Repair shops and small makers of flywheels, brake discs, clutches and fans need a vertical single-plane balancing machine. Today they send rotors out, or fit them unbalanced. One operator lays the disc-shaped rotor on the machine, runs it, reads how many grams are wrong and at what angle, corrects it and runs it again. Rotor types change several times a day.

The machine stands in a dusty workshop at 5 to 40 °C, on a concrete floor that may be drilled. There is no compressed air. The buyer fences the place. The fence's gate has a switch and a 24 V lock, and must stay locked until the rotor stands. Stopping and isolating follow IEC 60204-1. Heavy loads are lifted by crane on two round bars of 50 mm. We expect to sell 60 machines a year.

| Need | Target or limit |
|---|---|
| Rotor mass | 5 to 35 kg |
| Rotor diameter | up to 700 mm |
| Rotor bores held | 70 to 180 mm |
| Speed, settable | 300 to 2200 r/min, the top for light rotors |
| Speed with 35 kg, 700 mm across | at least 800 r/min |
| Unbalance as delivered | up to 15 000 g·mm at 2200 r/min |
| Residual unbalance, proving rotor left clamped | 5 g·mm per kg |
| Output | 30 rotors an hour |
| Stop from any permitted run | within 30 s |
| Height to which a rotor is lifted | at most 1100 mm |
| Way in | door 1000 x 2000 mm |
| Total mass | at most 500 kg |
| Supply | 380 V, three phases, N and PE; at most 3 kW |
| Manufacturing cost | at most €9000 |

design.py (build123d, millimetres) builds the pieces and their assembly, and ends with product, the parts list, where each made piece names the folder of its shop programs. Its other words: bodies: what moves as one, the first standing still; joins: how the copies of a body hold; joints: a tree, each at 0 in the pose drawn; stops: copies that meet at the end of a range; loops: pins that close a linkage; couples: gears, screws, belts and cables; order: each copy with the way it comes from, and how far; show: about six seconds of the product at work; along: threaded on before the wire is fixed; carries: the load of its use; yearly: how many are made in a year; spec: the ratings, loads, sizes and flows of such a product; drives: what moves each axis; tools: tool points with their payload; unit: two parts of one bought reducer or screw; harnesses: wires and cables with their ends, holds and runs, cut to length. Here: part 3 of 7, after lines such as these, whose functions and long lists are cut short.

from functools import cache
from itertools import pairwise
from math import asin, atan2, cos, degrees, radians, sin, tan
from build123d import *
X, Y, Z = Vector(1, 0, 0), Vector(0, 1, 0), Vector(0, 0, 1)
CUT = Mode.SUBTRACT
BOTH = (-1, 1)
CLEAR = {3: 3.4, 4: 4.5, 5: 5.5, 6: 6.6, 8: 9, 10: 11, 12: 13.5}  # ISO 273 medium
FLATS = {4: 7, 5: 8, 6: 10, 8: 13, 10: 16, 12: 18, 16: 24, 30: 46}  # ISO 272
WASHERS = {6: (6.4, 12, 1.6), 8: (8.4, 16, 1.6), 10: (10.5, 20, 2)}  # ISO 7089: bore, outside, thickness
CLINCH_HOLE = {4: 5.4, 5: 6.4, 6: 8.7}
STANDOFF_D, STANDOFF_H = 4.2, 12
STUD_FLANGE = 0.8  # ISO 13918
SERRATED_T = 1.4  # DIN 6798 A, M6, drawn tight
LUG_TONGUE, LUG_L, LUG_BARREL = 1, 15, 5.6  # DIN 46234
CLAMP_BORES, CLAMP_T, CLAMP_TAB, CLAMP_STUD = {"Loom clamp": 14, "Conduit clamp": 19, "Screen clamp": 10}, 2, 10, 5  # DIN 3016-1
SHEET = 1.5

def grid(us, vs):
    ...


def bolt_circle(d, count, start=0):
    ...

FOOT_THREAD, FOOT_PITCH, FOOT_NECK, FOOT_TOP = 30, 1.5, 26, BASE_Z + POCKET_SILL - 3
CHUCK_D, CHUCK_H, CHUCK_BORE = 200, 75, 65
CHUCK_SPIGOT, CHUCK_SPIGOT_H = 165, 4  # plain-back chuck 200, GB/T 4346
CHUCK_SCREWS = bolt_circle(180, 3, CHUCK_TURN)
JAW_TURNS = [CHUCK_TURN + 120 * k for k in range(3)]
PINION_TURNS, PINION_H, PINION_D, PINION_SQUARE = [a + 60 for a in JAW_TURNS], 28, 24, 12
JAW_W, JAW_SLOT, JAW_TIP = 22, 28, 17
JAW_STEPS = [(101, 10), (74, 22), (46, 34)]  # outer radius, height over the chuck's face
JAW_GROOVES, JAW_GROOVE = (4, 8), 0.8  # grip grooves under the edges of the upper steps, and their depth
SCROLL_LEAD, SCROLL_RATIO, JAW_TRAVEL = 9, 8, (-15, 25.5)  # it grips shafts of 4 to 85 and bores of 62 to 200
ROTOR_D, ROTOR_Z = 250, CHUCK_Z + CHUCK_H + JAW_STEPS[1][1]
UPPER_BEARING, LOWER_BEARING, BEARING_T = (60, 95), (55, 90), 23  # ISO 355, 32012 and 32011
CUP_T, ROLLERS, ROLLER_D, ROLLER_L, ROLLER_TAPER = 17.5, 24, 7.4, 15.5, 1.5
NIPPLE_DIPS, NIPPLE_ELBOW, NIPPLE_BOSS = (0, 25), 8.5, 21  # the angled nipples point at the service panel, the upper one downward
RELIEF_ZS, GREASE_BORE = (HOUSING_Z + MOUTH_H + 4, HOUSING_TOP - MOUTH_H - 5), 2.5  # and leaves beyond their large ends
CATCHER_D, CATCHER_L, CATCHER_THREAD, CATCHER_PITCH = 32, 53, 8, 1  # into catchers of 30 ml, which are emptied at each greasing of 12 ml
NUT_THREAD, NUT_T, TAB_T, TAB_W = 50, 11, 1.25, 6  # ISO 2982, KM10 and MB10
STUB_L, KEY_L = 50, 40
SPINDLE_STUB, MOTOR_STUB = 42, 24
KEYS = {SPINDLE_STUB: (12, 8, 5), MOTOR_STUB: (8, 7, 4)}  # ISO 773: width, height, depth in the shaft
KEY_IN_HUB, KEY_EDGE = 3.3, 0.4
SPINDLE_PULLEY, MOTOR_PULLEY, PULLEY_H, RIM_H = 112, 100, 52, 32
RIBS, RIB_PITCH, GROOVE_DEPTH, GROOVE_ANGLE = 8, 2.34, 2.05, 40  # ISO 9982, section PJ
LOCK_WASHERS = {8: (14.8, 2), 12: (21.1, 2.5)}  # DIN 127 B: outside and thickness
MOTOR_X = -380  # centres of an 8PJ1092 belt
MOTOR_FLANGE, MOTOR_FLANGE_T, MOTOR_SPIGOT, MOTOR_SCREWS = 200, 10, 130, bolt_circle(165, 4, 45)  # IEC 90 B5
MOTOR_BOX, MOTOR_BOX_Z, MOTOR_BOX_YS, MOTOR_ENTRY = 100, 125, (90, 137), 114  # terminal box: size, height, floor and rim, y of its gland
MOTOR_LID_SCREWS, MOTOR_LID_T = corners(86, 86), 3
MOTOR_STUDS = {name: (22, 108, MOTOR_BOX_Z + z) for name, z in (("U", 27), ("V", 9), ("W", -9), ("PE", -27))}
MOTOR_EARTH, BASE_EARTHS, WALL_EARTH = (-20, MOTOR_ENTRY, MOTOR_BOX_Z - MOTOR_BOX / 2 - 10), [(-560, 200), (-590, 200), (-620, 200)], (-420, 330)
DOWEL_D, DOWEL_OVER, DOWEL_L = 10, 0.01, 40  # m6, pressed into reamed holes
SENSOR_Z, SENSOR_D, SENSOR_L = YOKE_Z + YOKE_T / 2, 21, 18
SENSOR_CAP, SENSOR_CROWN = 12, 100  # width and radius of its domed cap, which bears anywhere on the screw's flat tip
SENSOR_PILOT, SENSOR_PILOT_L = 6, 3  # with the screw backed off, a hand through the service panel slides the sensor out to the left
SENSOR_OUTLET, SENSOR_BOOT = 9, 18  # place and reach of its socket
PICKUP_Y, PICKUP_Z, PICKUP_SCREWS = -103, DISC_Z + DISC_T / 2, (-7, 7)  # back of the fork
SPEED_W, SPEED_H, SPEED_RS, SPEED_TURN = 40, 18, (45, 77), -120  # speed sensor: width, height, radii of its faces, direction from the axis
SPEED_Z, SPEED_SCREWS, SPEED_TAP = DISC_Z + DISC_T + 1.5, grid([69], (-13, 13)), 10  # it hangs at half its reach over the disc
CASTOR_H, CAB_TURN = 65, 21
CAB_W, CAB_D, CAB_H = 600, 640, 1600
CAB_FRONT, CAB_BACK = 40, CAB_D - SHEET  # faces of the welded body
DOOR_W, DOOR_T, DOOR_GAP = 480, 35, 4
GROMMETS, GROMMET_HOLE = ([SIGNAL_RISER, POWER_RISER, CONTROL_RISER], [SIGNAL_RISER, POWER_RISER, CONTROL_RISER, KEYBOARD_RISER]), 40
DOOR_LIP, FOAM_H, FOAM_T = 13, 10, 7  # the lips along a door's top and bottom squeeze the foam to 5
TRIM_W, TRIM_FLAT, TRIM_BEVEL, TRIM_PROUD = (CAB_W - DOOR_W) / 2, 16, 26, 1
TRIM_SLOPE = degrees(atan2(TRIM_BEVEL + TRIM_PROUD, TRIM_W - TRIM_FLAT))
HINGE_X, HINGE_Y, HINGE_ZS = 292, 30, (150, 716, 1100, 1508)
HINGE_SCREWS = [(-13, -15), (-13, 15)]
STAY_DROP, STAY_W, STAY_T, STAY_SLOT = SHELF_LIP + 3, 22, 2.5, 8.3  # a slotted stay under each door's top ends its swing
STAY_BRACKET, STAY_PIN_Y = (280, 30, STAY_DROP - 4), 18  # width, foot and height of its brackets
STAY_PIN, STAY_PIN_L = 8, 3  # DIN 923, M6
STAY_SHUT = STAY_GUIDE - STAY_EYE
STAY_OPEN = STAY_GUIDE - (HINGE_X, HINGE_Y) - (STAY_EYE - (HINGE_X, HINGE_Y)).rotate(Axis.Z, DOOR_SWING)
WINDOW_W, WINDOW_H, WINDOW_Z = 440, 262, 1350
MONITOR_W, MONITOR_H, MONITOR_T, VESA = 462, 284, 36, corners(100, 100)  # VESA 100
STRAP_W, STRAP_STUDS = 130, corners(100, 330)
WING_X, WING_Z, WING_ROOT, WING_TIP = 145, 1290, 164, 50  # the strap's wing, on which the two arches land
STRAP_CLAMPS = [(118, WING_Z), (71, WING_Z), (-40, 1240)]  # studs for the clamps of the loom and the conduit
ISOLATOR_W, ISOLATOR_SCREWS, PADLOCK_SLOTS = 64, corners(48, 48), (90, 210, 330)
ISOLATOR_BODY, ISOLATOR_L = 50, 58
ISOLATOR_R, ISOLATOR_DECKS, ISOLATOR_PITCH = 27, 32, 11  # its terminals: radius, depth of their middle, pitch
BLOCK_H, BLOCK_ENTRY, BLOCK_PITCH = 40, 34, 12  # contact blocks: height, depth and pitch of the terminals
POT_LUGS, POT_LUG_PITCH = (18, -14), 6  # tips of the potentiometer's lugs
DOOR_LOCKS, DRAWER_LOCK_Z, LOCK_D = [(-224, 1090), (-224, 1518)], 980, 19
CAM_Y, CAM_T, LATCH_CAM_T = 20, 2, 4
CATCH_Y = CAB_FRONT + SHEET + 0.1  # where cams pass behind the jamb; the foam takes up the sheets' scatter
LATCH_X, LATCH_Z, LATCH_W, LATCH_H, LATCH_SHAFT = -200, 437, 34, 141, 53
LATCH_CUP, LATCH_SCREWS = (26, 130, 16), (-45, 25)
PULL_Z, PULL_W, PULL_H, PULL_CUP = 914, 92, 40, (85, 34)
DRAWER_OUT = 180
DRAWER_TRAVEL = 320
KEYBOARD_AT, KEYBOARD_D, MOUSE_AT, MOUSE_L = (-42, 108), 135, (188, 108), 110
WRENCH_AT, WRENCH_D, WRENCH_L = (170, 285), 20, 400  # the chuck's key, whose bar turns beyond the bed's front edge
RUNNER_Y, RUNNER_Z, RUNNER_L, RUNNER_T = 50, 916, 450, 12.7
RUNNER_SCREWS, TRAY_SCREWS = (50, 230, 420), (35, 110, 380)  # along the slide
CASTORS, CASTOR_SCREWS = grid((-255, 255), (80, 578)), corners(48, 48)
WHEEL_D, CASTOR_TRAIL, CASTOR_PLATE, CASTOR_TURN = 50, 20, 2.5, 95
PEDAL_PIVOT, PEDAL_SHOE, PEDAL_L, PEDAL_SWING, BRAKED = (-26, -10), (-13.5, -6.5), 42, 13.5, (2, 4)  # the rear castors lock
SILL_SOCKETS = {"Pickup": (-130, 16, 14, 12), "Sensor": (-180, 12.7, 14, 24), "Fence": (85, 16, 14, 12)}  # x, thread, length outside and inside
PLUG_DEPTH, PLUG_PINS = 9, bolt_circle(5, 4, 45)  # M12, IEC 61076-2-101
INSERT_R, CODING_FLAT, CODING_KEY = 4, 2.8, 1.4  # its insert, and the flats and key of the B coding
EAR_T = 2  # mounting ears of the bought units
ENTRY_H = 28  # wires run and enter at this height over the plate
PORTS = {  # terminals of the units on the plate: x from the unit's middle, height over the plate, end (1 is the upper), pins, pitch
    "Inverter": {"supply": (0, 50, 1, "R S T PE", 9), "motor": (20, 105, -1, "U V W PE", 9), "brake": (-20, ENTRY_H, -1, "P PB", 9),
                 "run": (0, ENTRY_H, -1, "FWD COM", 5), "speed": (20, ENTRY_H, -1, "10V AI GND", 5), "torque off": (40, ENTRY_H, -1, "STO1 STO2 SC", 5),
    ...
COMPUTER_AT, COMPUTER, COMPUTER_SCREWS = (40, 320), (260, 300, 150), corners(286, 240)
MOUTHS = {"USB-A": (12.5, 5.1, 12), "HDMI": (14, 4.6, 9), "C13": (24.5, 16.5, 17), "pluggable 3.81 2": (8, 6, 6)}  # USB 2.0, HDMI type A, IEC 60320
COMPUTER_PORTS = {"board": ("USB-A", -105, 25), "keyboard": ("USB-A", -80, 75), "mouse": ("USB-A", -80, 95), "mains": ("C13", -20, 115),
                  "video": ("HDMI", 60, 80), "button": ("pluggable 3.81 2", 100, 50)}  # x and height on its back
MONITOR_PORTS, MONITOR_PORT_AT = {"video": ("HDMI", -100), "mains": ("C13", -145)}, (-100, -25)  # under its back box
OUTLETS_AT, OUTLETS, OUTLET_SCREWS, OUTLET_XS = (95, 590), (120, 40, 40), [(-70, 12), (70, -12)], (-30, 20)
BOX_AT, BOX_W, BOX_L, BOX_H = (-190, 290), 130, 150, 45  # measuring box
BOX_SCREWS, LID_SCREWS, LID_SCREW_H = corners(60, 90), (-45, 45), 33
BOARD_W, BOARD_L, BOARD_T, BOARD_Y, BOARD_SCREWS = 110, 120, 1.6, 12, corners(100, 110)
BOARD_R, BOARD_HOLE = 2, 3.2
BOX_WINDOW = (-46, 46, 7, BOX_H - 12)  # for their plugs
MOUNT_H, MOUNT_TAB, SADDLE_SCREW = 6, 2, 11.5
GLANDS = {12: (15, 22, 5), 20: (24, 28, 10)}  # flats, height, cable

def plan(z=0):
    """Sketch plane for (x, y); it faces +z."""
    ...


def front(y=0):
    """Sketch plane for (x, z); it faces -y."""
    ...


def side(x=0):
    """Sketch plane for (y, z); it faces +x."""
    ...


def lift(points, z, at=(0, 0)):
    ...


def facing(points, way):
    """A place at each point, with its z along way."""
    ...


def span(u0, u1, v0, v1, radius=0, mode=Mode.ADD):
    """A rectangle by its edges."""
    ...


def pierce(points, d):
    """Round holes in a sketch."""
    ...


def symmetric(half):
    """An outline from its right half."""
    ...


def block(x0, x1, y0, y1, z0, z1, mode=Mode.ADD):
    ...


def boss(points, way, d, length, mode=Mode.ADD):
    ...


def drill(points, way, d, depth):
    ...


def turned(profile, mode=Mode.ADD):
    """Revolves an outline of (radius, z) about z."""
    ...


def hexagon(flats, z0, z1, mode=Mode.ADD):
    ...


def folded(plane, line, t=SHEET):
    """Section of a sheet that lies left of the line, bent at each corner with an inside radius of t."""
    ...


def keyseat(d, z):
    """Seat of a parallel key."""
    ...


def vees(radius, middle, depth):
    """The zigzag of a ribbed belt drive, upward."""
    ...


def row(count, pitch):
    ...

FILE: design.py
def make_door_stay():
    end = STAY_OPEN.length - (STAY_SLOT - STAY_PIN) / 2
    with BuildPart() as stay:
        with BuildSketch():
            SlotCenterPoint((end / 2, 0), (end + 2, 0), STAY_W)
            SlotCenterPoint(((STAY_SHUT.length - 5 + end) / 2, 0), (end, 0), STAY_SLOT, mode=CUT)
            Circle(STAY_SLOT / 2, mode=CUT)
        extrude(amount=STAY_T)
    return stay.part


def make_stay_bracket():
    width, foot, height = STAY_BRACKET
    with BuildPart() as bracket:
        extrude(folded(side(), [(0, height), (0, 0), (foot, 0)], STAY_T), width / 2, both=True)
        fillet(bracket.edges().filter_by(Axis.Z).group_by(Axis.Y)[-1], 10)
        drill([(0, STAY_PIN_Y, 0)], Z, 6.2, STAY_T)
    return bracket.part


def make_monitor_strap():  # holds the monitor behind the window
    crown, brim, seat, top = MONITOR_H / 2 + 6, STRAP_STUDS[1][1] + 12, STUD_FLANGE + SHEET, MONITOR_T + SHEET
    with BuildPart() as strap:
        extrude(folded(side(), [(brim, seat), (crown, seat), (crown, top), (-crown, top), (-crown, seat), (-brim, seat)]), STRAP_W / 2, both=True)
        with BuildSketch(plan(MONITOR_T)) as wing:
            Polygon(*[(u, WINDOW_Z - WING_Z - v) for v, u in symmetric([(WING_ROOT / 2, STRAP_W / 2), (WING_TIP / 2, WING_X)])], align=None)
            fillet(wing.vertices().group_by(Axis.X)[-1], 6)
        extrude(amount=SHEET)
        drill(lift(STRAP_STUDS, 0), Z, CLEAR[6], seat)
        drill(lift(VESA, MONITOR_T), Z, CLEAR[4], SHEET)
        drill([(x, WINDOW_Z - z, MONITOR_T) for x, z in STRAP_CLAMPS], Z, CLAMP_STUD, SHEET)
    return strap.part


# ---- Measuring unit
def make_measuring_box():  # screens the board
    x, y = BOX_W / 2, BOX_L / 2
    with BuildPart() as box:
        extrude(folded(front(), [(-x, BOX_H), (-x, 0), (x, 0), (x, BOX_H)]), y - 2 * SHEET, both=True)
        extrude(folded(side(), [(-y, BOX_H + SHEET), (-y, 0), (y, 0), (y, BOX_H + SHEET)]), x - 2 * SHEET, both=True)
        drill(lift(BOX_SCREWS, 0), Z, CLEAR[4], SHEET)
        drill(lift(BOARD_SCREWS, 0, (0, BOARD_Y)), Z, STANDOFF_D, SHEET)
        drill([(-x, v, LID_SCREW_H) for v in LID_SCREWS], X, CLINCH_HOLE[4], BOX_W)
        with BuildSketch(front(y)):
            span(*BOX_WINDOW, 3)
        extrude(amount=SHEET, mode=CUT)
    return box.part


def make_measuring_lid():
    x, top = BOX_W / 2 + SHEET, BOX_H + 2 * SHEET - LID_SCREW_H
    with BuildPart() as lid:
        extrude(folded(front(), [(x, -8), (x, top), (-x, top), (-x, -8)]), BOX_L / 2, both=True)
        drill([(-x, y, 0) for y in LID_SCREWS], X, CLEAR[4], 2 * x)
    return lid.part

def make_measuring_board():
    with BuildPart() as board:
        with BuildSketch():
            RectangleRounded(BOARD_W, BOARD_L, BOARD_R)
            pierce(BOARD_SCREWS, BOARD_HOLE)
        extrude(amount=BOARD_T)
    return board.part


# ---- Standard parts
def shank(d, length):
    lead = min(0.12 * d, 0.6)
    return [(0, -length), (d / 2 - lead, -length), (d / 2, lead - length)]


def hex_body(flats, height):
    """A hexagon on z = 0 with chamfered corners."""
    r, corner, edge = flats / 2 - 0.01, flats / 2 / cos(radians(30)) + 0.01, 0.062 * flats
    hexagon(flats, 0, height)
    turned([(0, 0), (r, 0), (corner, edge), (corner, height - edge), (r, height), (0, height)], Mode.INTERSECT)


@cache
def make_cap_screw(d, length, low=False):  # ISO 4762; with a low head, DIN 7984
    head, key = {4: (7, 3), 5: (8.5, 4), 6: (10, 5), 8: (13, 6), 10: (16, 8), 12: (18, 10)}[d]
    high = 0.6 * d if low else d
    with BuildPart() as screw:
        turned([*shank(d, length), (d / 2, 0), (head / 2, 0), (head / 2, 0.9 * high), (head / 2 - 0.1 * high, high), (0, high)])
        hexagon(key - low, 0.45 * high, high, CUT)
    return screw.part


@cache
def make_button_screw(d, length):  # ISO 7380
    head, key = {4: (7.6, 2.5), 5: (9.5, 3), 6: (10.5, 4)}[d]
    high = 0.55 * d
    with BuildPart() as screw:
        with BuildSketch(Plane.XZ):
            with BuildLine():
                Polyline((0.3 * head, high), (0, high), *shank(d, length), (d / 2, 0), (head / 2, 0), (head / 2, 0.15 * high))
                RadiusArc((head / 2, 0.15 * high), (0.3 * head, high), -0.6 * head)
            make_face()
        revolve(axis=Axis.Z)
        hexagon(key, 0.4 * high, high, CUT)
    return screw.part


@cache
def make_pan_screw(d, length):  # ISO 7045
    head, high = {3: (5.6, 2.4), 4: (8, 3.1), 5: (9.5, 3.7)}[d]
    with BuildPart() as screw:
        turned([*shank(d, length), (d / 2, 0), (head / 2, 0), (head / 2, high), (0, high)])
        fillet(screw.edges().filter_by(GeomType.CIRCLE).sort_by(Axis.Z)[-1], 0.55 * high)
        with BuildSketch(plan(high)):
            Rectangle(0.5 * head, 0.2 * d)
            Rectangle(0.2 * d, 0.5 * head)
        extrude(amount=-0.55 * high, mode=CUT)
    return screw.part


@cache
def make_shoulder_screw():  # DIN 923
    with BuildPart() as screw:
        turned([*shank(6, 9), (3, 0), (STAY_PIN / 2, 0), (STAY_PIN / 2, STAY_PIN_L), (6.5, STAY_PIN_L), (6.5, STAY_PIN_L + 3.1), (0, STAY_PIN_L + 3.1)])
        block(-7, 7, -0.8, 0.8, STAY_PIN_L + 1.6, STAY_PIN_L + 4, CUT)
    return screw.part


@cache
def make_countersunk_screw(d, length):  # ISO 10642
    with BuildPart() as screw:
        turned([*shank(d, length), (d / 2, -0.62 * d), (1.12 * d, 0), (0, 0)])
        hexagon({4: 2.5, 5: 3}[d], -0.44 * d, 0, CUT)
    return screw.part


@cache
def make_bolt(d, length):  # ISO 4017
    with BuildPart() as bolt:
        hex_body(FLATS[d], {6: 4, 8: 5.3, 10: 6.4, 12: 7.5}[d])
        turned([*shank(d, length), (d / 2, 0), (0, 0)])
    return bolt.part


@cache
def make_nut(d, height, flats=None):  # ISO 4032, ISO 4035, ISO 10511 and lock nuts of panel parts
    with BuildPart() as nut:
        hex_body(flats or FLATS[d], height)
        Hole(d / 2)
    return nut.part


@cache
def make_washer(d):
    bore, outside, t = WASHERS[d]
    with BuildPart() as washer:
        turned([(bore / 2, 0), (outside / 2, 0), (outside / 2, t), (bore / 2, t)])
    return washer.part


def make_lock_washer(d):  # DIN 127 B, drawn flat
    outside, t = LOCK_WASHERS[d]
    with BuildPart() as washer:
        with BuildSketch():
            Circle(outside / 2)
            Circle(d / 2 + 0.1, mode=CUT)
            span(0, outside, -0.4, 0.4, mode=CUT)
        extrude(amount=t)
    return washer.part


@cache
def make_serrated_washer():  # DIN 6798 A, M6
    with BuildPart() as washer:
        with BuildSketch():
            Circle(5.5)
            Circle(3.2, mode=CUT)
            with PolarLocations(5.5, 12):
                Rectangle(2.4, 0.4, mode=CUT)
        extrude(amount=SERRATED_T)
    return washer.part


@cache
def make_clinch_nut(d):
    body, high = {4: (7.9, 2), 5: (8.7, 2), 6: (11, 4)}[d]
    with BuildPart() as nut:
        turned([(d / 2, -0.9), (CLINCH_HOLE[d] / 2, -0.9), (CLINCH_HOLE[d] / 2, 0), (body / 2, 0), (body / 2, high), (d / 2, high)])
    return nut.part


@cache
def make_standoff():
    with BuildPart() as standoff:
        turned([(1.5, 0), (STANDOFF_D / 2, 0), (STANDOFF_D / 2, STANDOFF_H), (1.5, STANDOFF_H)])
    return standoff.part


@cache
def make_weld_stud():  # M6, with a wide flange for thin sheet
    length = 12
    with BuildPart() as stud:
        turned([(0, 0), (6.5, 0), (6.5, STUD_FLANGE), (3, STUD_FLANGE), (3, length - 0.5), (2.5, length), (0, length)])
    return stud.part


@cache
def make_clinch_stud():
    r, length = CLAMP_STUD / 2, 12
    with BuildPart() as stud:
        turned([(0, 0), (r, 0), (r, length - 0.6), (r - 0.6, length), (0, length)])
    return stud.part


@cache
def make_cable_clamp(kind):  # DIN 3016-1, about its stud; the cable runs along x
    r = CLAMP_BORES[kind] / 2
    with BuildPart() as clamp:
        with BuildSketch(side()):
            span(-r - CLAMP_TAB, 7, 0, CLAMP_T)
            with Locations((-r - CLAMP_TAB, r + CLAMP_T)):
                Circle(r + CLAMP_T - 0.1)
                Circle(r, mode=CUT)
        extrude(amount=6, both=True)
        drill([(0, 0, 0)], Z, CLEAR[CLAMP_STUD], CLAMP_T)
    return clamp.part


@cache
def make_ring_lug():  # DIN 46234, M6; its wire leaves along x
    with BuildPart() as lug:
        with BuildSketch():
            Circle(5.5)
            span(0, LUG_L - 1, -2, 2)
            Circle(3.25, mode=CUT)
        extrude(amount=LUG_TONGUE)
        boss([(LUG_L, 0, LUG_BARREL / 2 + 0.2)], -X, LUG_BARREL, 7)
    return lug.part


@cache
def make_dowel(length):  # ISO 2338 and ISO 8734
    r = (DOWEL_D + DOWEL_OVER) / 2
    with BuildPart() as dowel:
        turned([(0, 0), (r - 1, 0), (r, 1), (r, length - 1), (r - 1, length), (0, length)])
    return dowel.part


def make_key(shaft):  # ISO 773, form A
    width, height, depth = KEYS[shaft]
    with BuildPart() as key:
        with BuildSketch(side(shaft / 2 - depth)):
            SlotOverall(KEY_L, width, rotation=90)
        extrude(amount=height)
        chamfer(key.faces().filter_by(Axis.X).edges(), KEY_EDGE)
    return key.part


def raceway(sizes):
    """The ends of a cup's raceway, as (radius, z) from its back."""
    return Vector(sizes[1] / 2 - 6.5, 1.5), Vector(sizes[1] / 2 - 2, CUP_T)


def make_bearing_cup(sizes):  # its back is at z = 0
    r, (small, large) = sizes[1] / 2, raceway(sizes)
    with BuildPart() as cup:
        turned([(small.X, 0), (r - 1, 0), (r, 1), (r, CUP_T), large, small])
    return cup.part


def make_bearing_cone(sizes):  # with its rollers and cage
    bore, (small, large) = sizes[0] / 2, raceway(sizes)
    axis = (large - small).normalized().rotate(Axis.Z, ROLLER_TAPER)
    inward, thin, thick = Z.cross(axis), ROLLER_D / 2, ROLLER_D / 2 + ROLLER_L * tan(radians(ROLLER_TAPER))
    tail = small + (thin + 0.02) * inward
    head = tail + ROLLER_L * axis
    with BuildPart() as cone:
        turned([(bore, 0), (bore + 4.5, 0), tail + (thin - 1) * inward - 0.3 * axis, tail + (thin - 0.1) * inward - 0.3 * axis, head + (thick - 0.1) * inward + 0.1 * axis,
                head + 1.5 * inward + 0.1 * axis, (bore + 9.5, BEARING_T), (bore + 1, BEARING_T), (bore, BEARING_T - 1)])
        turned([tail - 1.5 * axis - 0.5 * inward, tail - 1.5 * axis - 1.7 * inward, head + 2 * axis - 1.7 * inward, head + 2 * axis - 0.5 * inward])
        with PolarLocations(0, ROLLERS):
            with Locations(*facing([(tail.X, 0, tail.Y)], (axis.X, 0, axis.Y))):
                Cone(thin, thick, ROLLER_L, align=(Align.CENTER, Align.CENTER, Align.MIN))
    return cone.part


def make_spindle_nut():  # KM10
    with BuildPart() as nut:
        turned([(NUT_THREAD / 2, 0), (35, 0), (35, NUT_T - 2.5), (30.5, NUT_T), (NUT_THREAD / 2, NUT_T)])
        with PolarLocations(35, 4):
            Box(5, TAB_W, 3 * NUT_T, mode=CUT)
    return nut.part


def make_tab_washer():  # MB10; one tab is bent into a slot of the nut, and all are drawn flat
    with BuildPart() as washer:
        with BuildSketch():
            Circle(30.5)
            with PolarLocations(33, 13):
                Rectangle(8, TAB_W - 0.2)
            Circle(NUT_THREAD / 2 + 0.1, mode=CUT)
            span(NUT_THREAD / 2 - 2.5, 30, 0.1 - TAB_W / 2, TAB_W / 2 - 0.1)
        extrude(amount=TAB_T)
    return washer.part


@cache
def make_grease_nipple():  # DIN 71412 C, M6; its head points along x
    with BuildPart() as nipple:
        turned([*shank(6, 5.5), (3, 0), (0, 0)])
        hexagon(9, 0, NIPPLE_ELBOW + 4)
        head = turned([(0, 0), (2.2, 0), (2.2, 9), (3.25, 10.5), (3.25, 11.5), (2, 13.5), (0, 13.5)], Mode.PRIVATE)
        with Locations(*facing([NIPPLE_ELBOW * Z], X)):
            add(head)
        drill([(NIPPLE_ELBOW + 2) * Z], -Z, GREASE_BORE + 0.5, 18)
        drill([NIPPLE_ELBOW * Z], X, GREASE_BORE, 14)
    return nipple.part


@cache
def make_grease_catcher():  # a translucent cup with an air vent in its end
    r, neck, wall = CATCHER_D / 2, CATCHER_THREAD / 2, 1.5
    with BuildPart() as catcher:
        turned([*shank(CATCHER_THREAD, 7), (neck, 5), (r, 5), (r, CATCHER_L), (0, CATCHER_L)])
        hexagon(14, 0, 5)
        drill([(5 + wall) * Z], Z, CATCHER_D - 2 * wall, CATCHER_L - 5 - 2 * wall)
        drill([-7 * Z], Z, 2 * GREASE_BORE, 14)
        drill([CATCHER_L * Z], -Z, 1, wall)
    return catcher.part


@cache
def make_gland(thread):  # EN 62444
    flats, high, cable = GLANDS[thread]
    with BuildPart() as gland:
        turned([(0, -8), (thread / 2, -8), (thread / 2, high - 6), (flats / 2 - 0.2, high - 6), (flats / 2 - 2.5, high), (0, high)])
        hexagon(flats, 0, 3.5)
        hexagon(flats, 5.5, high - 6)
        Hole(cable / 2)
    return gland.part


@cache
def make_grommet():
    r = GROMMET_HOLE / 2
    with BuildPart() as grommet:
        turned([(r - 3, 2), (r + 3, 2), (r + 3, 0), (r, 0), (r, -SHEET), (r + 1.5, -SHEET), (r, -SHEET - 2), (r - 3, -SHEET - 2)])
    return grommet.part


def tie_bridge():
    block(-6, 6, -5, 5, 0, MOUNT_H)
    block(-3, 3, -5, 5, MOUNT_TAB, MOUNT_H - 1.6, CUT)


@cache
def make_tie_saddle():
    with BuildPart() as saddle:
        with BuildSketch():
            span(0, SADDLE_SCREW + 5, -5, 5, 2)
            pierce([(SADDLE_SCREW, 0)], CLEAR[4])
        extrude(amount=MOUNT_TAB)
        tie_bridge()
    return saddle.part


@cache
def make_tie_base():
    with BuildPart() as base:
        with BuildSketch():
            RectangleRounded(28, 28, 2)
        extrude(amount=MOUNT_TAB)
        tie_bridge()
    return base.part


@cache
def make_levelling_foot():  # hollow: on site, M12 anchors pass through those at the ends, with their nuts in the pockets
    r = FOOT_THREAD / 2
    with BuildPart() as foot:
        turned([(0, 0), (35, 0), (35, 8), (20, 14), (r, 14), (r, FOOT_TOP - 1), (r - 1, FOOT_TOP), (0, FOOT_TOP)])
        hexagon(34, 14, FOOT_NECK)
        drill([(0, 0, 0)], Z, CLEAR[12], FOOT_TOP)
    return foot.part


# ---- Bought units of the bed
def make_motor_case():  # IEC 90L B5; the flange's seat is at z = 0
    with BuildPart() as case:
        turned([(55, 3), (55, -3.5), (MOTOR_SPIGOT / 2, -3.5), (MOTOR_SPIGOT / 2, 0), (MOTOR_FLANGE / 2, 0), (MOTOR_FLANGE / 2, MOTOR_FLANGE_T), (60, MOTOR_FLANGE_T),
                (60, 36), (70, 48), (70, 215), (60, 225), (15.03, 225), (15.03, 3)])
        turned([(0, 28), (52, 28), (65, 50), (65, 70), (40.3, 70), (40.3, 185), (65, 185), (65, 208), (0, 208)], CUT)  # round the stator
        for z, way in ((70, -1), (185, 1)):  # heads of its winding
            turned([(43, z), (60, z), (60, z + way * 14), (55, z + way * 20), (47, z + way * 20), (43, z + way * 14)])
        with BuildSketch(plan(52)):  # cooling fins
            with PolarLocations(78, 28):
                Rectangle(19, 3)
        extrude(amount=163)
        turned([(87, 200), (88, 200), (88, 268), (74, 285), (0, 285), (0, 284), (73.5, 284), (87, 267.5)])  # fan cowl and its grille
        with BuildSketch(plan(285)):
            with Locations(*[p for p in grid(row(12, 11), row(12, 11)) if Vector(p).length < 64]):
                Rectangle(8, 8)
        extrude(amount=-1, mode=CUT)
        half, (floor, rim) = MOTOR_BOX / 2, MOTOR_BOX_YS  # terminal box, with its board, studs and earth boss
        block(-half, half, 60, rim, MOTOR_BOX_Z - half, MOTOR_BOX_Z + half)
        with BuildSketch(front(rim)):
            with Locations((0, MOTOR_BOX_Z)):
                Rectangle(MOTOR_BOX - 12, MOTOR_BOX - 6)
                with Locations(*MOTOR_LID_SCREWS):
                    RectangleRounded(14, 14, 3, mode=CUT)
        extrude(amount=rim - floor, mode=CUT)
        x, board, z = MOTOR_STUDS["U"]
        block(x - 9, x + 9, floor, board, MOTOR_BOX_Z - 36, MOTOR_BOX_Z + 36)
        boss(MOTOR_STUDS.values(), Y, 4, 10)
        boss([MOTOR_EARTH], Z, 26, 10)
        with Locations(MOTOR_EARTH):  # ribs that keep the earth lug from turning
            for s in BOTH:
                block(s * (LUG_BARREL / 2 + 0.05), s * 5.5, 6, 11.5, -6, 0)
        drill([MOTOR_EARTH], Z, 6, 12)
        drill([(-half, MOTOR_ENTRY, MOTOR_BOX_Z)], X, 20, 6)
        drill([(x, rim, MOTOR_BOX_Z + z) for x, z in MOTOR_LID_SCREWS], -Y, 4, 10)
        drill(lift(MOTOR_SCREWS, 0), Z, 12, MOTOR_FLANGE_T)
    return case.part


def make_motor_lid():
    with BuildPart() as lid:
        with BuildSketch():
            RectangleRounded(MOTOR_BOX, MOTOR_BOX, 3)
            pierce(MOTOR_LID_SCREWS, CLEAR[4])
        extrude(amount=MOTOR_LID_T)
    return lid.part


def make_motor_shaft():
    r = MOTOR_STUB / 2
    with BuildPart() as shaft:
        turned([(0, -STUB_L), (r - 1, -STUB_L), (r, 1 - STUB_L), (r, 0), (15, 0), (15, 70), (40, 70), (40, 185), (15, 185), (15, 230), (74, 230), (74, 232), (20, 236), (20, 258), (0, 258)])
        with BuildSketch(plan(231)):  # blades of its fan
            with PolarLocations(46, 9):
                Rectangle(54, 2)
        extrude(amount=34)
        keyseat(MOTOR_STUB, -STUB_L / 2)
        drill([(0, 0, -STUB_L)], Z, 8, 19)
    return shaft.part


def make_belt():  # about the spindle's axis
    large, small = SPINDLE_PULLEY / 2, MOTOR_PULLEY / 2
    lean = degrees(asin((large - small) / -MOTOR_X))
    strand = -MOTOR_X * cos(radians(lean))
    ribs, edge = vees(0, 0, GROOVE_DEPTH - 0.4), RIBS * RIB_PITCH / 2
    with BuildSketch() as section:
        Polygon((1.7, -edge), (0, -edge), *ribs, (0, edge), (1.7, edge), align=None)

    def across(x, radius, angle):
        out = X.rotate(Axis.Z, angle)
        return Plane(x * X + radius * out, x_dir=out, z_dir=out.cross(Z)) * section.face()

    with BuildPart() as belt:
        revolve(across(0, large, -90 - lean), Axis.Z, 180 + 2 * lean)
        extrude(across(0, large, 90 + lean), -strand)
        revolve(across(MOTOR_X, small, 90 + lean), Axis(MOTOR_X * X, Z), 180 - 2 * lean)
        extrude(across(0, large, -90 - lean), strand)
    return belt.part


def make_force_sensor():
    r, pilot, cap = SENSOR_D / 2, SENSOR_PILOT / 2 - 0.1, SENSOR_CAP / 2
    brim = SENSOR_L - SENSOR_CROWN * (1 - cos(asin(cap / SENSOR_CROWN)))
    with BuildPart() as sensor:
        with BuildSketch(Plane.XZ):
            with BuildLine():
                Polyline((0, SENSOR_L), *shank(2 * pilot, SENSOR_PILOT_L), (pilot, 0), (r, 0), (r, SENSOR_L - 2), (cap, SENSOR_L - 2), (cap, brim))
                RadiusArc((cap, brim), (0, SENSOR_L), -SENSOR_CROWN)
            make_face()
        revolve(axis=Axis.Z)
        boss([(0, 0, SENSOR_OUTLET)], -X, 6.3, SENSOR_BOOT)  # SMA socket, IEC 61169-15
        drill([(-SENSOR_BOOT, 0, SENSOR_OUTLET)], X, 4.6, 2)
    return sensor.part


def make_pickup():  # a fork light barrier; its back is at y = 0
    with BuildPart() as fork:
        block(-8, 8, 0, 40, -13, 13)
        block(-8, 8, 22, 40, -3.5, 3.5, CUT)
        drill([(0, 0, z) for z in PICKUP_SCREWS], Y, 4, 10)
    return fork.part


def make_speed_sensor():  # x from the spindle's axis; its spots look down
    with BuildPart() as sensor:
        with BuildSketch():
            span(*SPEED_RS, -SPEED_W / 2, SPEED_W / 2, 3)
        extrude(amount=SPEED_H)
        drill(lift(SPEED_SCREWS, SPEED_H), -Z, 4, SPEED_TAP)
    return sensor.part


def jaw_section(x, top, play=0):
    """The waisted section of a jaw and of its way, from the chuck's face."""
    half = JAW_W / 2 + play
    with BuildSketch(side(x)) as section:
        span(-half, half, -JAW_SLOT - play, top)
        for s in BOTH:
            span(s * (half - 4.5), s * half, -18 + play, -9 - play, mode=CUT)
    return section.sketch


def make_chuck_body():
    r, bore, recess = CHUCK_D / 2, CHUCK_BORE / 2, CHUCK_SPIGOT / 2
    with BuildPart() as body:
        turned([(bore, 5), (recess, 5), (recess, 0), (r - 1, 0), (r, 1), (r, CHUCK_H - 1), (r - 1, CHUCK_H), (bore, CHUCK_H)])
        turned([(42, 33), (80, 33), (80, CHUCK_H - JAW_SLOT), (42, CHUCK_H - JAW_SLOT)], CUT)  # room of the scroll
        for jaw, pinion in zip(JAW_TURNS, PINION_TURNS):
            extrude(Location((0, 0, CHUCK_H), (0, 0, jaw)) * jaw_section(0, 1, 0.03), r, mode=CUT)
            way = X.rotate(Axis.Z, pinion)
            drill([PINION_H * Z + 52 * way], way, PINION_D + 0.06, r)
        drill(lift(CHUCK_SCREWS, 0), Z, 10, 22)
    return body.part


def make_chuck_scroll():  # spiral and bevel teeth at their pitch faces
    with BuildPart() as scroll:
        turned([(42.03, 33.03), (50, 33.03), (52, PINION_H + 52 / SCROLL_RATIO + 0.1), (79.9, PINION_H + 80 / SCROLL_RATIO + 0.1), (79.9, CHUCK_H - JAW_SLOT - 0.03), (42.03, CHUCK_H - JAW_SLOT - 0.03)])
    return scroll.part


@cache
def make_chuck_pinion():  # z from the chuck's axis
    r, end = PINION_D / 2, CHUCK_D / 2 - 1
    with BuildPart() as pinion:
        turned([(0, 52.03), (52 / SCROLL_RATIO, 52.03), (80 / SCROLL_RATIO, 80.1), (r, 80.1), (r, end - 1), (r - 1, end), (r - 3, end), (r - 6, end - 2), (0, end - 2)])
        with BuildSketch(plan(end)):
            Rectangle(PINION_SQUARE, PINION_SQUARE)
        extrude(amount=-15, mode=CUT)
    return pinion.part


def make_chuck_key():  # its square is at z = 0
    r, square = WRENCH_D / 2, PINION_SQUARE - 0.2
    with BuildPart() as key:
        with BuildSketch():
            RectangleRounded(square, square, 1)
        extrude(amount=16)
        turned([(0, 16), (r - 1.5, 16), (r, 20), (r, WRENCH_L - 1), (r - 1, WRENCH_L), (0, WRENCH_L)])
        boss([(0, -100, WRENCH_L - 15)], Y, 10, 200)
    return key.part


@cache
def make_chuck_jaw():  # x from the chuck's axis, z from its face
    with BuildPart() as jaw:
        extrude(jaw_section(JAW_TIP, JAW_STEPS[2][1]), JAW_STEPS[0][0] - JAW_TIP)
        (outer, low), (middle, mid), (inner, high) = JAW_STEPS
        turned([(0, -JAW_SLOT), (outer, -JAW_SLOT), (outer, low), (middle, low), (middle, mid), (inner, mid), (inner, high), (0, high)], Mode.INTERSECT)
        for (r, top), drop in grid(JAW_STEPS[1:], JAW_GROOVES):
            turned([(r - JAW_GROOVE, top - drop), (r + JAW_GROOVE, top - drop - 2 * JAW_GROOVE), (r + JAW_GROOVE, top - drop + 2 * JAW_GROOVE)], CUT)
        with BuildSketch(plan(-JAW_SLOT)):  # the nose, pointed so that three jaws meet
            for s in BOTH:
                Polygon((-JAW_TRAVEL[0], 0), (-JAW_TRAVEL[0] + JAW_W / tan(radians(60)), s * JAW_W), (-JAW_TRAVEL[0], s * JAW_W), align=None)
        extrude(amount=JAW_SLOT + high, mode=CUT)
    return jaw.part


def make_brake_disc():
    bore, r = JAW_STEPS[2][0], ROTOR_D / 2
    with BuildPart() as disc:
        turned([(bore, 0), (73, 0), (75, 2), (75, 15), (r, 15), (r, 23.5), (68, 23.5), (68, 6), (bore, 6)])
        with BuildSketch(plan(23.5)):
            with PolarLocations(102, 36):
                SlotOverall(45, 7)
        extrude(amount=9)
        turned([(76, 32.5), (r, 32.5), (r, 41), (77.5, 41), (76, 39.5)])
        drill(lift(bolt_circle(114.3, 5), 0), Z, 13, 6)
    return disc.part


def make_pocket_scale():
    with BuildPart() as scale_:
        with BuildSketch():
            RectangleRounded(100, 122, 6)
        extrude(amount=13)
        fillet(scale_.edges().group_by(Axis.Z)[-1], 2)
        block(-42, 42, -50, 52, 13, 16)
        with BuildSketch(plan(16)):
            span(-49, 49, -55, 60, 5)
        extrude(amount=3)
    return scale_.part


def make_caliper():  # 300 mm; the fixed jaw is at y = 0
    with BuildPart() as caliper:
        with BuildSketch(plan(2)):
            span(-10, 10, -410, 0)
            for y, way in ((-16, 1), (-68, -1)):
                Polygon((-72, y), (42, y), (36, y + way * 6), (10, y + way * 10), (10, y + way * 16), (-25, y + way * 16), (-72, y + way * 5), align=None)
        extrude(amount=4)
        block(-16, 16, -145, -84, 0, 9)  # slider
        block(-15, 15, -182, -158, 0, 9)  # fine feed
        boss([(16, -110, 4.5), (15, -170, 4.5)], X, 8, 9)
    return caliper.part


# ---- Bought units of the cabinet; on a panel, z points out of its face
@cache
def make_castor_plate():
    with BuildPart() as plate:
        with BuildSketch():
            RectangleRounded(64, 64, 6)
            pierce(CASTOR_SCREWS, CLEAR[6])
        extrude(amount=-CASTOR_PLATE)
        turned([(0, 0), (20, 0), (20, -7), (4, -7), (4, -11.1), (7, -11.1), (7, -13), (0, -13)])
    return plate.part


@cache
def make_castor_fork():
    axle = (-CASTOR_TRAIL, WHEEL_D / 2 - CASTOR_H)
    with BuildPart() as fork:
        turned([(4.05, -7), (22, -7), (22, -11), (4.05, -11)])
        with BuildSketch(side(11.5), side(-13.5)):
            Polygon((17, -11), (-17, -11), (axle[0] - 8, axle[1]), (axle[0] + 6, axle[1] - 5), align=None)
            with Locations(axle):
                Circle(8.5)
            SlotCenterPoint((-20, -14), PEDAL_PIVOT, 7)
        extrude(amount=2)
        boss([(-15, *axle)], X, 6, 30)
        drill([(-15, *PEDAL_PIVOT)], X, 3.1, 30)
    return fork.part


@cache
def make_castor_pedal():  # about its rivet; trodden down, it latches and locks wheel and swivel
    with BuildPart() as pedal:
        with BuildSketch(side()):
            Circle(3)
            span(-PEDAL_L, 0, 0, 2.5)
            span(PEDAL_SHOE[0] - 2, PEDAL_SHOE[0] + 2, PEDAL_SHOE[1], 0)
            with Locations(PEDAL_SHOE):
                Circle(2)
        extrude(amount=11.4, both=True)
        boss([(-13.5, 0, 0)], X, 3, 27)
    return pedal.part


@cache
def make_castor_wheel():
    with BuildPart() as wheel:
        boss([(-11, 0, 0)], X, WHEEL_D, 22)
        fillet(wheel.edges().filter_by(GeomType.CIRCLE), 4)
        drill([(-11, 0, 0)], X, 6.1, 22)
    return wheel.part


@cache
def make_hinge_post():  # about the pin
    jamb = CAB_FRONT - HINGE_Y
    with BuildPart() as post:
        block(-21, HINGE_Y - DOOR_T - 1, -3, jamb, -25, 25)
        block(-7, 0, -3, 3, -25, 0)
        turned([(0, -25), (4.5, -25), (4.5, 0), (2.5, 0), (2.5, 25.1), (4, 25.1), (4, 27), (0, 27)])
        drill([(x, jamb, z) for x, z in HINGE_SCREWS], -Y, 5, 11)
    return post.part


@cache
def make_hinge_leaf():  # welded inside the trim's bevel
    reach = (CAB_W / 2 - HINGE_X) * sin(radians(TRIM_SLOPE)) + (HINGE_Y - TRIM_BEVEL) * cos(radians(TRIM_SLOPE)) - SHEET
    with BuildPart() as leaf:
        with BuildSketch():
            Circle(4.5)
            with Locations(Rot(0, 0, TRIM_SLOPE)):
                span(-24, 1.5, -reach, -3.5)
            Circle(2.55, mode=CUT)
        extrude(amount=25)
    return leaf.part


@cache
def make_foam_strip():  # drawn free; it keeps a door against its cams, and falling dust out of the vented cabinet
    with BuildPart() as foam:
        block(5 - DOOR_W / 2, DOOR_W / 2 - 5, -FOAM_T, 0, 0, FOAM_H)
    return foam.part


@cache
def make_lock_body():
    with BuildPart() as body:
        turned([(7, 3), (9.5, 3), (11.5, 1), (11.5, 0), (LOCK_D / 2, 0), (LOCK_D / 2, 0.1 - CAM_Y), (5, 0.1 - CAM_Y), (5, -16), (7, -16)])
        for s in BOTH:
            block(s * 8, s * LOCK_D, -LOCK_D, LOCK_D, -CAM_Y, 0, CUT)
    return body.part


@cache
def make_lock_plug():
    with BuildPart() as plug:
        turned([(0, 3.5), (6.3, 3.5), (6.95, 3), (6.95, -15.95), (4.95, -15.95), (4.95, -CAM_Y), (0, -CAM_Y)])
        block(-3.4, 3.4, -3.4, 3.4, -CAM_Y, 0.2 - CAM_Y - CAM_T)
        block(-1, 1, -3, 3, -10, 4, CUT)
        drill([(0, 0, -CAM_Y - CAM_T)], Z, 5, 10)
    return plug.part


def cam(length, crank=0, t=CAM_T):
    """A tongue toward -x on a square hole, set back by crank."""
    half, knee = 6 + t, -5 - 3 * t
    line = [(half, 0), (knee, 0), (knee, -crank), (-length, -crank)] if crank else [(half, 0), (-length, 0)]
    with BuildPart() as tongue:
        extrude(folded(front(), line, t), half, both=True)
        fillet(tongue.edges().filter_by(Axis.Z).group_by(Axis.X)[0] + tongue.edges().filter_by(Axis.Z).group_by(Axis.X)[-1], 5)
        block(-3.4, 3.4, -3.4, 3.4, -t, 0, CUT)
    return tongue.part


@cache
def make_door_cam():
    return cam(42, CATCH_Y - CAM_Y)


def make_drawer_cam():
    return cam(36)


def make_latch_cam():
    return cam(68, CATCH_Y - CAM_Y, LATCH_CAM_T)


@cache
def make_door_key():  # about its eye; the blade points to -y
    with BuildPart() as key:
        with BuildSketch():
            span(-8, 8, -15, 4, 6)
            Polygon((-3, -14), (-3, -38), (0, -41), (3, -38), (3, -14), align=None)
            Circle(2.2, mode=CUT)
        extrude(amount=1, both=True)
    return key.part


@cache
def make_capped_key():
    with BuildPart() as key:
        with BuildSketch():
            span(-11, 11, -19, 4.5, 7)
            Circle(2.5, mode=CUT)
        extrude(amount=2.2, both=True)
        block(-3, 3, -33, -18, -1, 1)
    return key.part


@cache
def make_key_ring():
    with BuildPart() as ring:
        Torus(10.5, 0.7)
    return ring.part


def make_latch_housing():
    width, height, depth = LATCH_CUP
    with BuildPart() as housing:
        with BuildSketch():
            RectangleRounded(LATCH_W, LATCH_H, 2)
        extrude(amount=2)
        with BuildSketch(plan(2)):  # cheeks that keep the folded handle from turning
            span(-LATCH_W / 2, LATCH_W / 2, -LATCH_H / 2, 25, 2)
            span(-11.3, 11.3, -32.5, 25, mode=CUT)
        extrude(amount=3)
        block(-width / 2, width / 2, -height / 2, height / 2, -depth, 0)
        boss([(0, LATCH_SHAFT, 0)], -Z, 16, CAM_Y - 0.1)
        drill([(0, LATCH_SHAFT, 2)], -Z, 10, CAM_Y + 2)
        drill([(0, y, -depth) for y in LATCH_SCREWS], Z, 4, 10)
    return housing.part


def make_latch_button():  # with its key cylinder
    with BuildPart() as button:
        with BuildSketch(plan(5)) as outline:
            span(-11, 11, -67, -33)
            fillet(outline.vertices().group_by(Axis.Y)[0], 9)
        extrude(amount=3.5)
        boss([(0, -48, 8.5)], Z, 15, 1)
        block(-1, 1, -52, -44, 6, 10, CUT)
    return button.part


def make_latch_shaft():
    with BuildPart() as shaft:
        with BuildSketch(plan(2.1)):
            Circle(11)
            span(-11, 11, -11, 0)
            span(-11, 11, -12, -8, mode=CUT)
            span(-5, 5, -8, 0, mode=CUT)
        extrude(amount=6.8)
        boss([(0, 0, 2.1)], -Z, 9.9, CAM_Y + 2.1)
        block(-3.4, 3.4, -3.4, 3.4, -CAM_Y, 0.2 - CAM_Y - LATCH_CAM_T)
        boss([(-6, -4, 5.4)], X, 3, 12)
        drill([(0, 0, -CAM_Y - LATCH_CAM_T)], Z, 5, 10)
    return shaft.part


def make_latch_handle():  # about its pin
    with BuildPart() as handle:
        block(-11, 11, -81, -5.1, -3, 3)
        fillet(handle.edges().filter_by(Axis.Y).group_by(Axis.Z)[-1], 2)
        block(-4.9, 4.9, -6, 0, -3, 3)
        boss([(-4.9, 0, 0)], X, 6, 9.8)
        drill([(-5, 0, 0)], X, 3.1, 10)
    return handle.part


def make_latch_clamp():
    x, depth = LATCH_CUP[0] / 2 + 4, LATCH_CUP[2] + SHEET
    with BuildPart() as clamp:
        extrude(folded(front(LATCH_SCREWS[1] + 10), [(-x, -SHEET), (-x, -depth), (x, -depth), (x, -SHEET)]), LATCH_SCREWS[1] - LATCH_SCREWS[0] + 20)
        drill([(0, y, -depth) for y in LATCH_SCREWS], Z, CLEAR[4], SHEET)
    return clamp.part


def make_drawer_pull():
    x, y = PULL_CUP[0] / 2, PULL_CUP[1] / 2
    with BuildPart() as pull:
        with BuildSketch():
            RectangleRounded(PULL_W, PULL_H, 2)
        extrude(amount=2.5)
        block(-x, x, -y, y, -19, 0)
        with BuildSketch(side()):  # the scoop, undercut behind the upper lip
            with BuildLine():
                Polyline((2 - y, 0), (2 - y, 2.5), (8, 2.5), (8, -1), (y - 2, -1), (y - 2, -17), (6, -17))
                RadiusArc((6, -17), (2 - y, 0), 26)
            make_face()
        extrude(amount=x - 2, both=True, mode=CUT)
        with BuildSketch(front()):  # barbs
            for s in BOTH:
                Polygon((s * x, -SHEET), (s * (x + 0.7), -SHEET), (s * x, -7), align=None)
        extrude(amount=6, both=True)
    return pull.part


@cache
def make_slide_channel():  # its back is at x = 0
    stop = RUNNER_L - 12 - DRAWER_TRAVEL
    with BuildPart() as channel:
        block(-10.5, 0, 0, RUNNER_L, -22.5, 22.5)
        block(-9, -SHEET, 0, RUNNER_L - 2, -21, 21, CUT)
        block(-10.5, -9, 0, RUNNER_L, -17, 17, CUT)
        for s in BOTH:
            block(-4.8, -SHEET, stop - 10, stop, s * 8, s * 16)
        drill([(0, y, 0) for y in RUNNER_SCREWS], -X, CLEAR[4], SHEET)
    return channel.part


@cache
def make_slide_runner():  # with its ball cages
    end = RUNNER_L - 2
    with BuildPart() as runner:
        block(-8.95, -5, 0, end, -20.97, 20.97)
        block(-RUNNER_T, -5, 0, end, -12, 12)
        for s in BOTH:
            block(-5, -SHEET - 0.05, end - 10, end, s * 8, s * 16)
            block(-5, -SHEET - 0.05, 0, end, s * 17, s * 20.97)
        drill([(0, y, 0) for y in TRAY_SCREWS], -X, 4, RUNNER_T)
        drill([(0, y + DRAWER_OUT, 0) for y in RUNNER_SCREWS[:2]], -X, 12, RUNNER_T)  # to reach the channel's screws
    return runner.part


def socket(plug, at, out):
    """The mouth for a plug, with its wide side along x, and the tongue that carries its contacts."""
    width, height, depth = MOUTHS[plug]
    with Locations(Plane(at, x_dir=X, z_dir=out).offset(-depth).location):
        Box(width, height, depth, align=(Align.CENTER, Align.CENTER, Align.MIN), mode=CUT)
        Box(width - 3, height / 3, depth - 0.5, align=(Align.CENTER, Align.CENTER, Align.MIN))

def make_sensor_socket():  # BNC to IEC 61169-8, with its crimp sleeve
    x, thread, out, tail = SILL_SOCKETS["Sensor"]
    with BuildPart() as jack:
        turned([(0, -tail), (3.3, -tail), (3.3, -10), (thread / 2, -10), (thread / 2, 0), (8, 0), (8, 2), (4.8, 2), (4.8, out), (4.2, out), (4.2, 6), (2.3, 6), (2.3, out - 1), (0, out - 1)])
        for s in BOTH:  # bayonet studs
            boss([(s * 4.4, 0, out - 4)], s * X, 2, 1.1)
    return jack.part


def round_socket(name):
    """M12 to IEC 61076-2-101, before its coding."""
    x, thread, out, tail = SILL_SOCKETS[name]
    turned([(0, -tail), (thread / 2, -tail), (thread / 2, 0), (7.5, 0), (7.5, out), (6, out), (6, out - PLUG_DEPTH), (INSERT_R, out - PLUG_DEPTH), (INSERT_R, out), (0, out)])
    hexagon(19, 0, 4)
    drill(lift(PLUG_PINS, out), -Z, 1.2, 8)


def coding_lands(z):
    """B coding: on both sides of one key the socket's insert has a flat, and the plug a land."""
    with BuildSketch(plan(z)) as lands:
        span(-INSERT_R, INSERT_R, CODING_FLAT, 2 * INSERT_R)
        Circle(INSERT_R + 1, mode=Mode.INTERSECT)
        Rectangle(CODING_KEY, 4 * INSERT_R, mode=CUT)
    return lands.sketch


def make_pickup_socket():  # A-coded, with one keyway
    with BuildPart() as jack:
        round_socket("Pickup")
        drill([(0, INSERT_R, SILL_SOCKETS["Pickup"][2])], -Z, 1.6, PLUG_DEPTH)
    return jack.part


def make_fence_socket():  # B-coded, for the switch and lock of the fence's gate, without which nothing runs
    with BuildPart() as jack:
        round_socket("Fence")
        extrude(coding_lands(SILL_SOCKETS["Fence"][2]), -PLUG_DEPTH, mode=CUT)
    return jack.part


def make_monitor():  # open frame, 19.5 inch
    with BuildPart() as monitor:
        block(-MONITOR_W / 2, MONITOR_W / 2, -MONITOR_H / 2, MONITOR_H / 2, -14, 0)
        block(-170, 170, MONITOR_PORT_AT[0], 110, -MONITOR_T, -14)
        for plug, x in MONITOR_PORTS.values():
            socket(plug, (x, *MONITOR_PORT_AT), -Y)
        block(-216, 216, -121, 125, -3, 0, CUT)
        block(-219, 219, -124, 128, -3, -0.5, CUT)  # the panel lies on foam behind the frame's lip
        drill(lift(VESA, -MONITOR_T), Z, 4, 10)
    return monitor.part


def make_screen():
    with BuildPart() as screen:
        block(-217.5, 217.5, -122.5, 126.5, -2, -0.5)
    return screen.part


def make_screen_gasket():  # drawn free; the panel squeezes it from 1.5 to 1
    with BuildPart() as gasket:
        block(-219, 219, -124, 128, -3, -1.5)
        block(-211, 211, -116, 120, -3, -1.5, CUT)
    return gasket.part


def make_isolator_plate():
    with BuildPart() as plate:
        with BuildSketch():
            RectangleRounded(ISOLATOR_W, ISOLATOR_W, 3)
        extrude(amount=8)
        fillet(plate.edges().group_by(Axis.Z)[-1], 0.8)
        turned([(0, 8), (31, 8), (31, 20), (29.6, 20), (29.6, 10), (0, 10)])
        with Locations(*[Rot(0, 0, a) for a in PADLOCK_SLOTS]):
            block(28, ISOLATOR_W, -4, 4, 10, 17, CUT)
        Hole(4.05)
        drill(lift(ISOLATOR_SCREWS, 0), Z, 4, 6.8)
    return plate.part


def make_isolator_knob():
    with BuildPart() as knob:
        turned([(0, -12), (4, -12), (4, 10.05), (29.4, 10.05), (29.4, 22), (28.4, 23), (24, 23), (21, 17), (0, 17)])
        with BuildSketch(plan(17)) as grip:
            Polygon((-29, -3), (-6, -7), (27, -5.5), (27, 5.5), (-6, 7), (-29, 3), align=None)
            fillet(grip.vertices(), 2.5)
        extrude(amount=18)
        fillet(knob.edges().group_by(Axis.Z)[-1], 2)
        drill([(0, 0, 35)], -Z, 5, 3)
    return knob.part


def isolator_heel():
    """The end of the switch's body, with the groove that its cover snaps into."""
    r, end = ISOLATOR_BODY / 2, -ISOLATOR_L
    return [(r, end + 3), (r - 0.3, end + 2), (r, end + 1), (r, end), (0, end)]


def make_isolator_switch():
    with BuildPart() as switch:
        with BuildSketch():
            RectangleRounded(60, 60, 3)
            pierce(ISOLATOR_SCREWS, CLEAR[4])
        extrude(amount=-3)
        turned([(0, 0), (ISOLATOR_BODY / 2, 0), *isolator_heel()])
        drill([(0, 0, 0)], -Z, 8.1, 12)
        for way in (Y, -X):  # a deck for each pole: line terminals on top, load terminals on the left
            poles = [way * ISOLATOR_R + (z - ISOLATOR_DECKS) * Z for z in row(4, ISOLATOR_PITCH)]
            boss(poles, -way, 9, 5)
            drill(poles, -way, 4.5, 8)
    return switch.part


def make_isolator_cover():  # shrouds the terminals, of which those on top stay live
    r, wall, end = ISOLATOR_R + 1, 1.5, -ISOLATOR_L
    with BuildPart() as cover:
        turned([(r + wall, -8), (r, -8), (r, end + 4), *isolator_heel(), (0, end - wall), (r + wall, end - wall)])
        with Locations(Rot(0, 0, 90), Rot(0, 0, 180)):  # slots for the wires
            block(ISOLATOR_R, ISOLATOR_W, -3, 3, end + 6, 0, CUT)
    return cover.part


@cache
def make_button_bezel():
    with BuildPart() as bezel:
        turned([(0, -20), (11, -20), (11, 0), (14.75, 0), (14.75, 5), (14, 6), (14, 11), (13, 12), (11.5, 12), (11.5, 4), (0, 4)])
        block(-1.5, 1.5, 0, 12.5, -1, 0)  # keeps it from turning
    return bezel.part


@cache
def make_button_cap():
    with BuildPart() as cap:
        turned([(0, 7), (11.4, 7), (11.4, 12), (10.6, 12.6), (0, 12.6)])
    return cap.part


def make_emergency_collar():  # the yellow ground behind the mushroom
    with BuildPart() as collar:
        turned([(0, -20), (11, -20), (11, 0), (25, 0), (25, 2), (24, 3), (14, 3), (14, 12), (11.5, 12), (11.5, 4), (0, 4)])
        block(-1.5, 1.5, 0, 12.5, -1, 0)  # keeps it from turning
    return collar.part


def make_emergency_button():  # pressed, it latches; a turn releases it
    with BuildPart() as button:
        turned([(0, 7), (11.4, 7), (11.4, 16), (20, 16), (20, 21), (18, 25), (13, 27), (0, 27)])
    return button.part


@cache
def make_contact_block():  # with the collar that clamps the button to the door, and the terminals of the contact in use (NC for stop)
    with BuildPart() as contacts:
        block(-15, 15, -BLOCK_H / 2, BLOCK_H / 2, -45, 0)
        drill([(x, BLOCK_H / 2, -BLOCK_ENTRY) for x in row(2, BLOCK_PITCH)], -Y, 4.5, 8)
        drill([(x, BLOCK_H / 2 - 6, -45) for x in row(2, BLOCK_PITCH)], Z, 6, 4)
        drill([(0, 0, 0)], -Z, 22, 20)
    return contacts.part


def make_potentiometer():
    with BuildPart() as body:
        turned([(0, -20), (12, -20), (12, -SHEET), (5, -SHEET), (5, 7), (3.03, 7), (3.03, -10), (0, -10)])
        for x in row(3, POT_LUG_PITCH):
            block(x - 1.2, x + 1.2, 8, POT_LUGS[0], POT_LUGS[1] - 0.4, POT_LUGS[1] + 0.4)
    return body.part


def make_potentiometer_shaft():
    with BuildPart() as shaft:
        boss([(0, 0, -10)], Z, 6, 29)
    return shaft.part


def make_speed_knob():
    with BuildPart() as knob:
        turned([(3, 7.5), (7.5, 7.5), (7, 23), (0, 23), (0, 19), (3, 19)])
        fillet(knob.edges().filter_by(GeomType.CIRCLE).sort_by(Axis.Z)[-1], 2)
    return knob.part


def make_keyboard():
    with BuildPart() as keyboard:
        with BuildSketch():
            RectangleRounded(360, KEYBOARD_D, 6)
        extrude(amount=16)
        with Locations((0, 0, 16)):
            with GridLocations(19, 19, 18, 6):
                Box(16, 16, 12)
    return keyboard.part


def make_mouse():
    with BuildPart() as mouse:
        with BuildSketch():
            RectangleRounded(60, MOUSE_L, 26)
        extrude(amount=34)
        fillet(mouse.edges().group_by(Axis.Z)[-1], 20)
    return mouse.part


def eared_unit(width, height, depth, screws):
    """A case on a foot plate that reaches past its screws."""
    with BuildPart() as unit:
        with BuildSketch():
            Rectangle(max(width, 2 * screws[-1][0] + 12), max(height, 2 * screws[-1][1] + 12))
            pierce(screws, CLEAR[4])
        extrude(amount=EAR_T)
        with BuildSketch():
            RectangleRounded(width, height, 3)
        extrude(amount=depth)
    return unit.part


def make_computer():
    with BuildPart() as computer:
        add(eared_unit(*COMPUTER, COMPUTER_SCREWS))
        for plug, x, z in COMPUTER_PORTS.values():
            socket(plug, (x, COMPUTER[1] / 2, z), Y)
        with BuildSketch(front(-COMPUTER[1] / 2)):  # air intake
            with Locations((0, COMPUTER[2] / 2)):
                with GridLocations(10, 0, 18, 1):
                    Rectangle(4, 100)
        extrude(amount=-2, mode=CUT)
        with BuildSketch(front(COMPUTER[1] / 2)):  # outlet of its power unit
            with Locations((COMPUTER_PORTS["mains"][1], 55)):
                with GridLocations(0, 8, 1, 9):
                    SlotOverall(70, 4)
        extrude(amount=2, mode=CUT)
    return computer.part


def make_outlet_strip():
    with BuildPart() as strip:
        add(eared_unit(*OUTLETS, OUTLET_SCREWS))
        for x in OUTLET_XS:
            socket("C13", (x, 0, OUTLETS[2]), Z)
        drill([(OUTLETS[0] / 2, y, ENTRY_H) for y in row(3, 8)], -X, 4.5, 8)
    return strip.part


def ported_unit(name, size, screws):
    """A case with the wire entries of its terminals in its ends."""
    add(eared_unit(*size, screws))
    for x, z, end, pins, pitch in PORTS[name].values():
        drill([(x + u, end * size[1] / 2, z) for u in row(len(pins.split()), pitch)], -end * Y, min(pitch - 1.5, 5), 8)
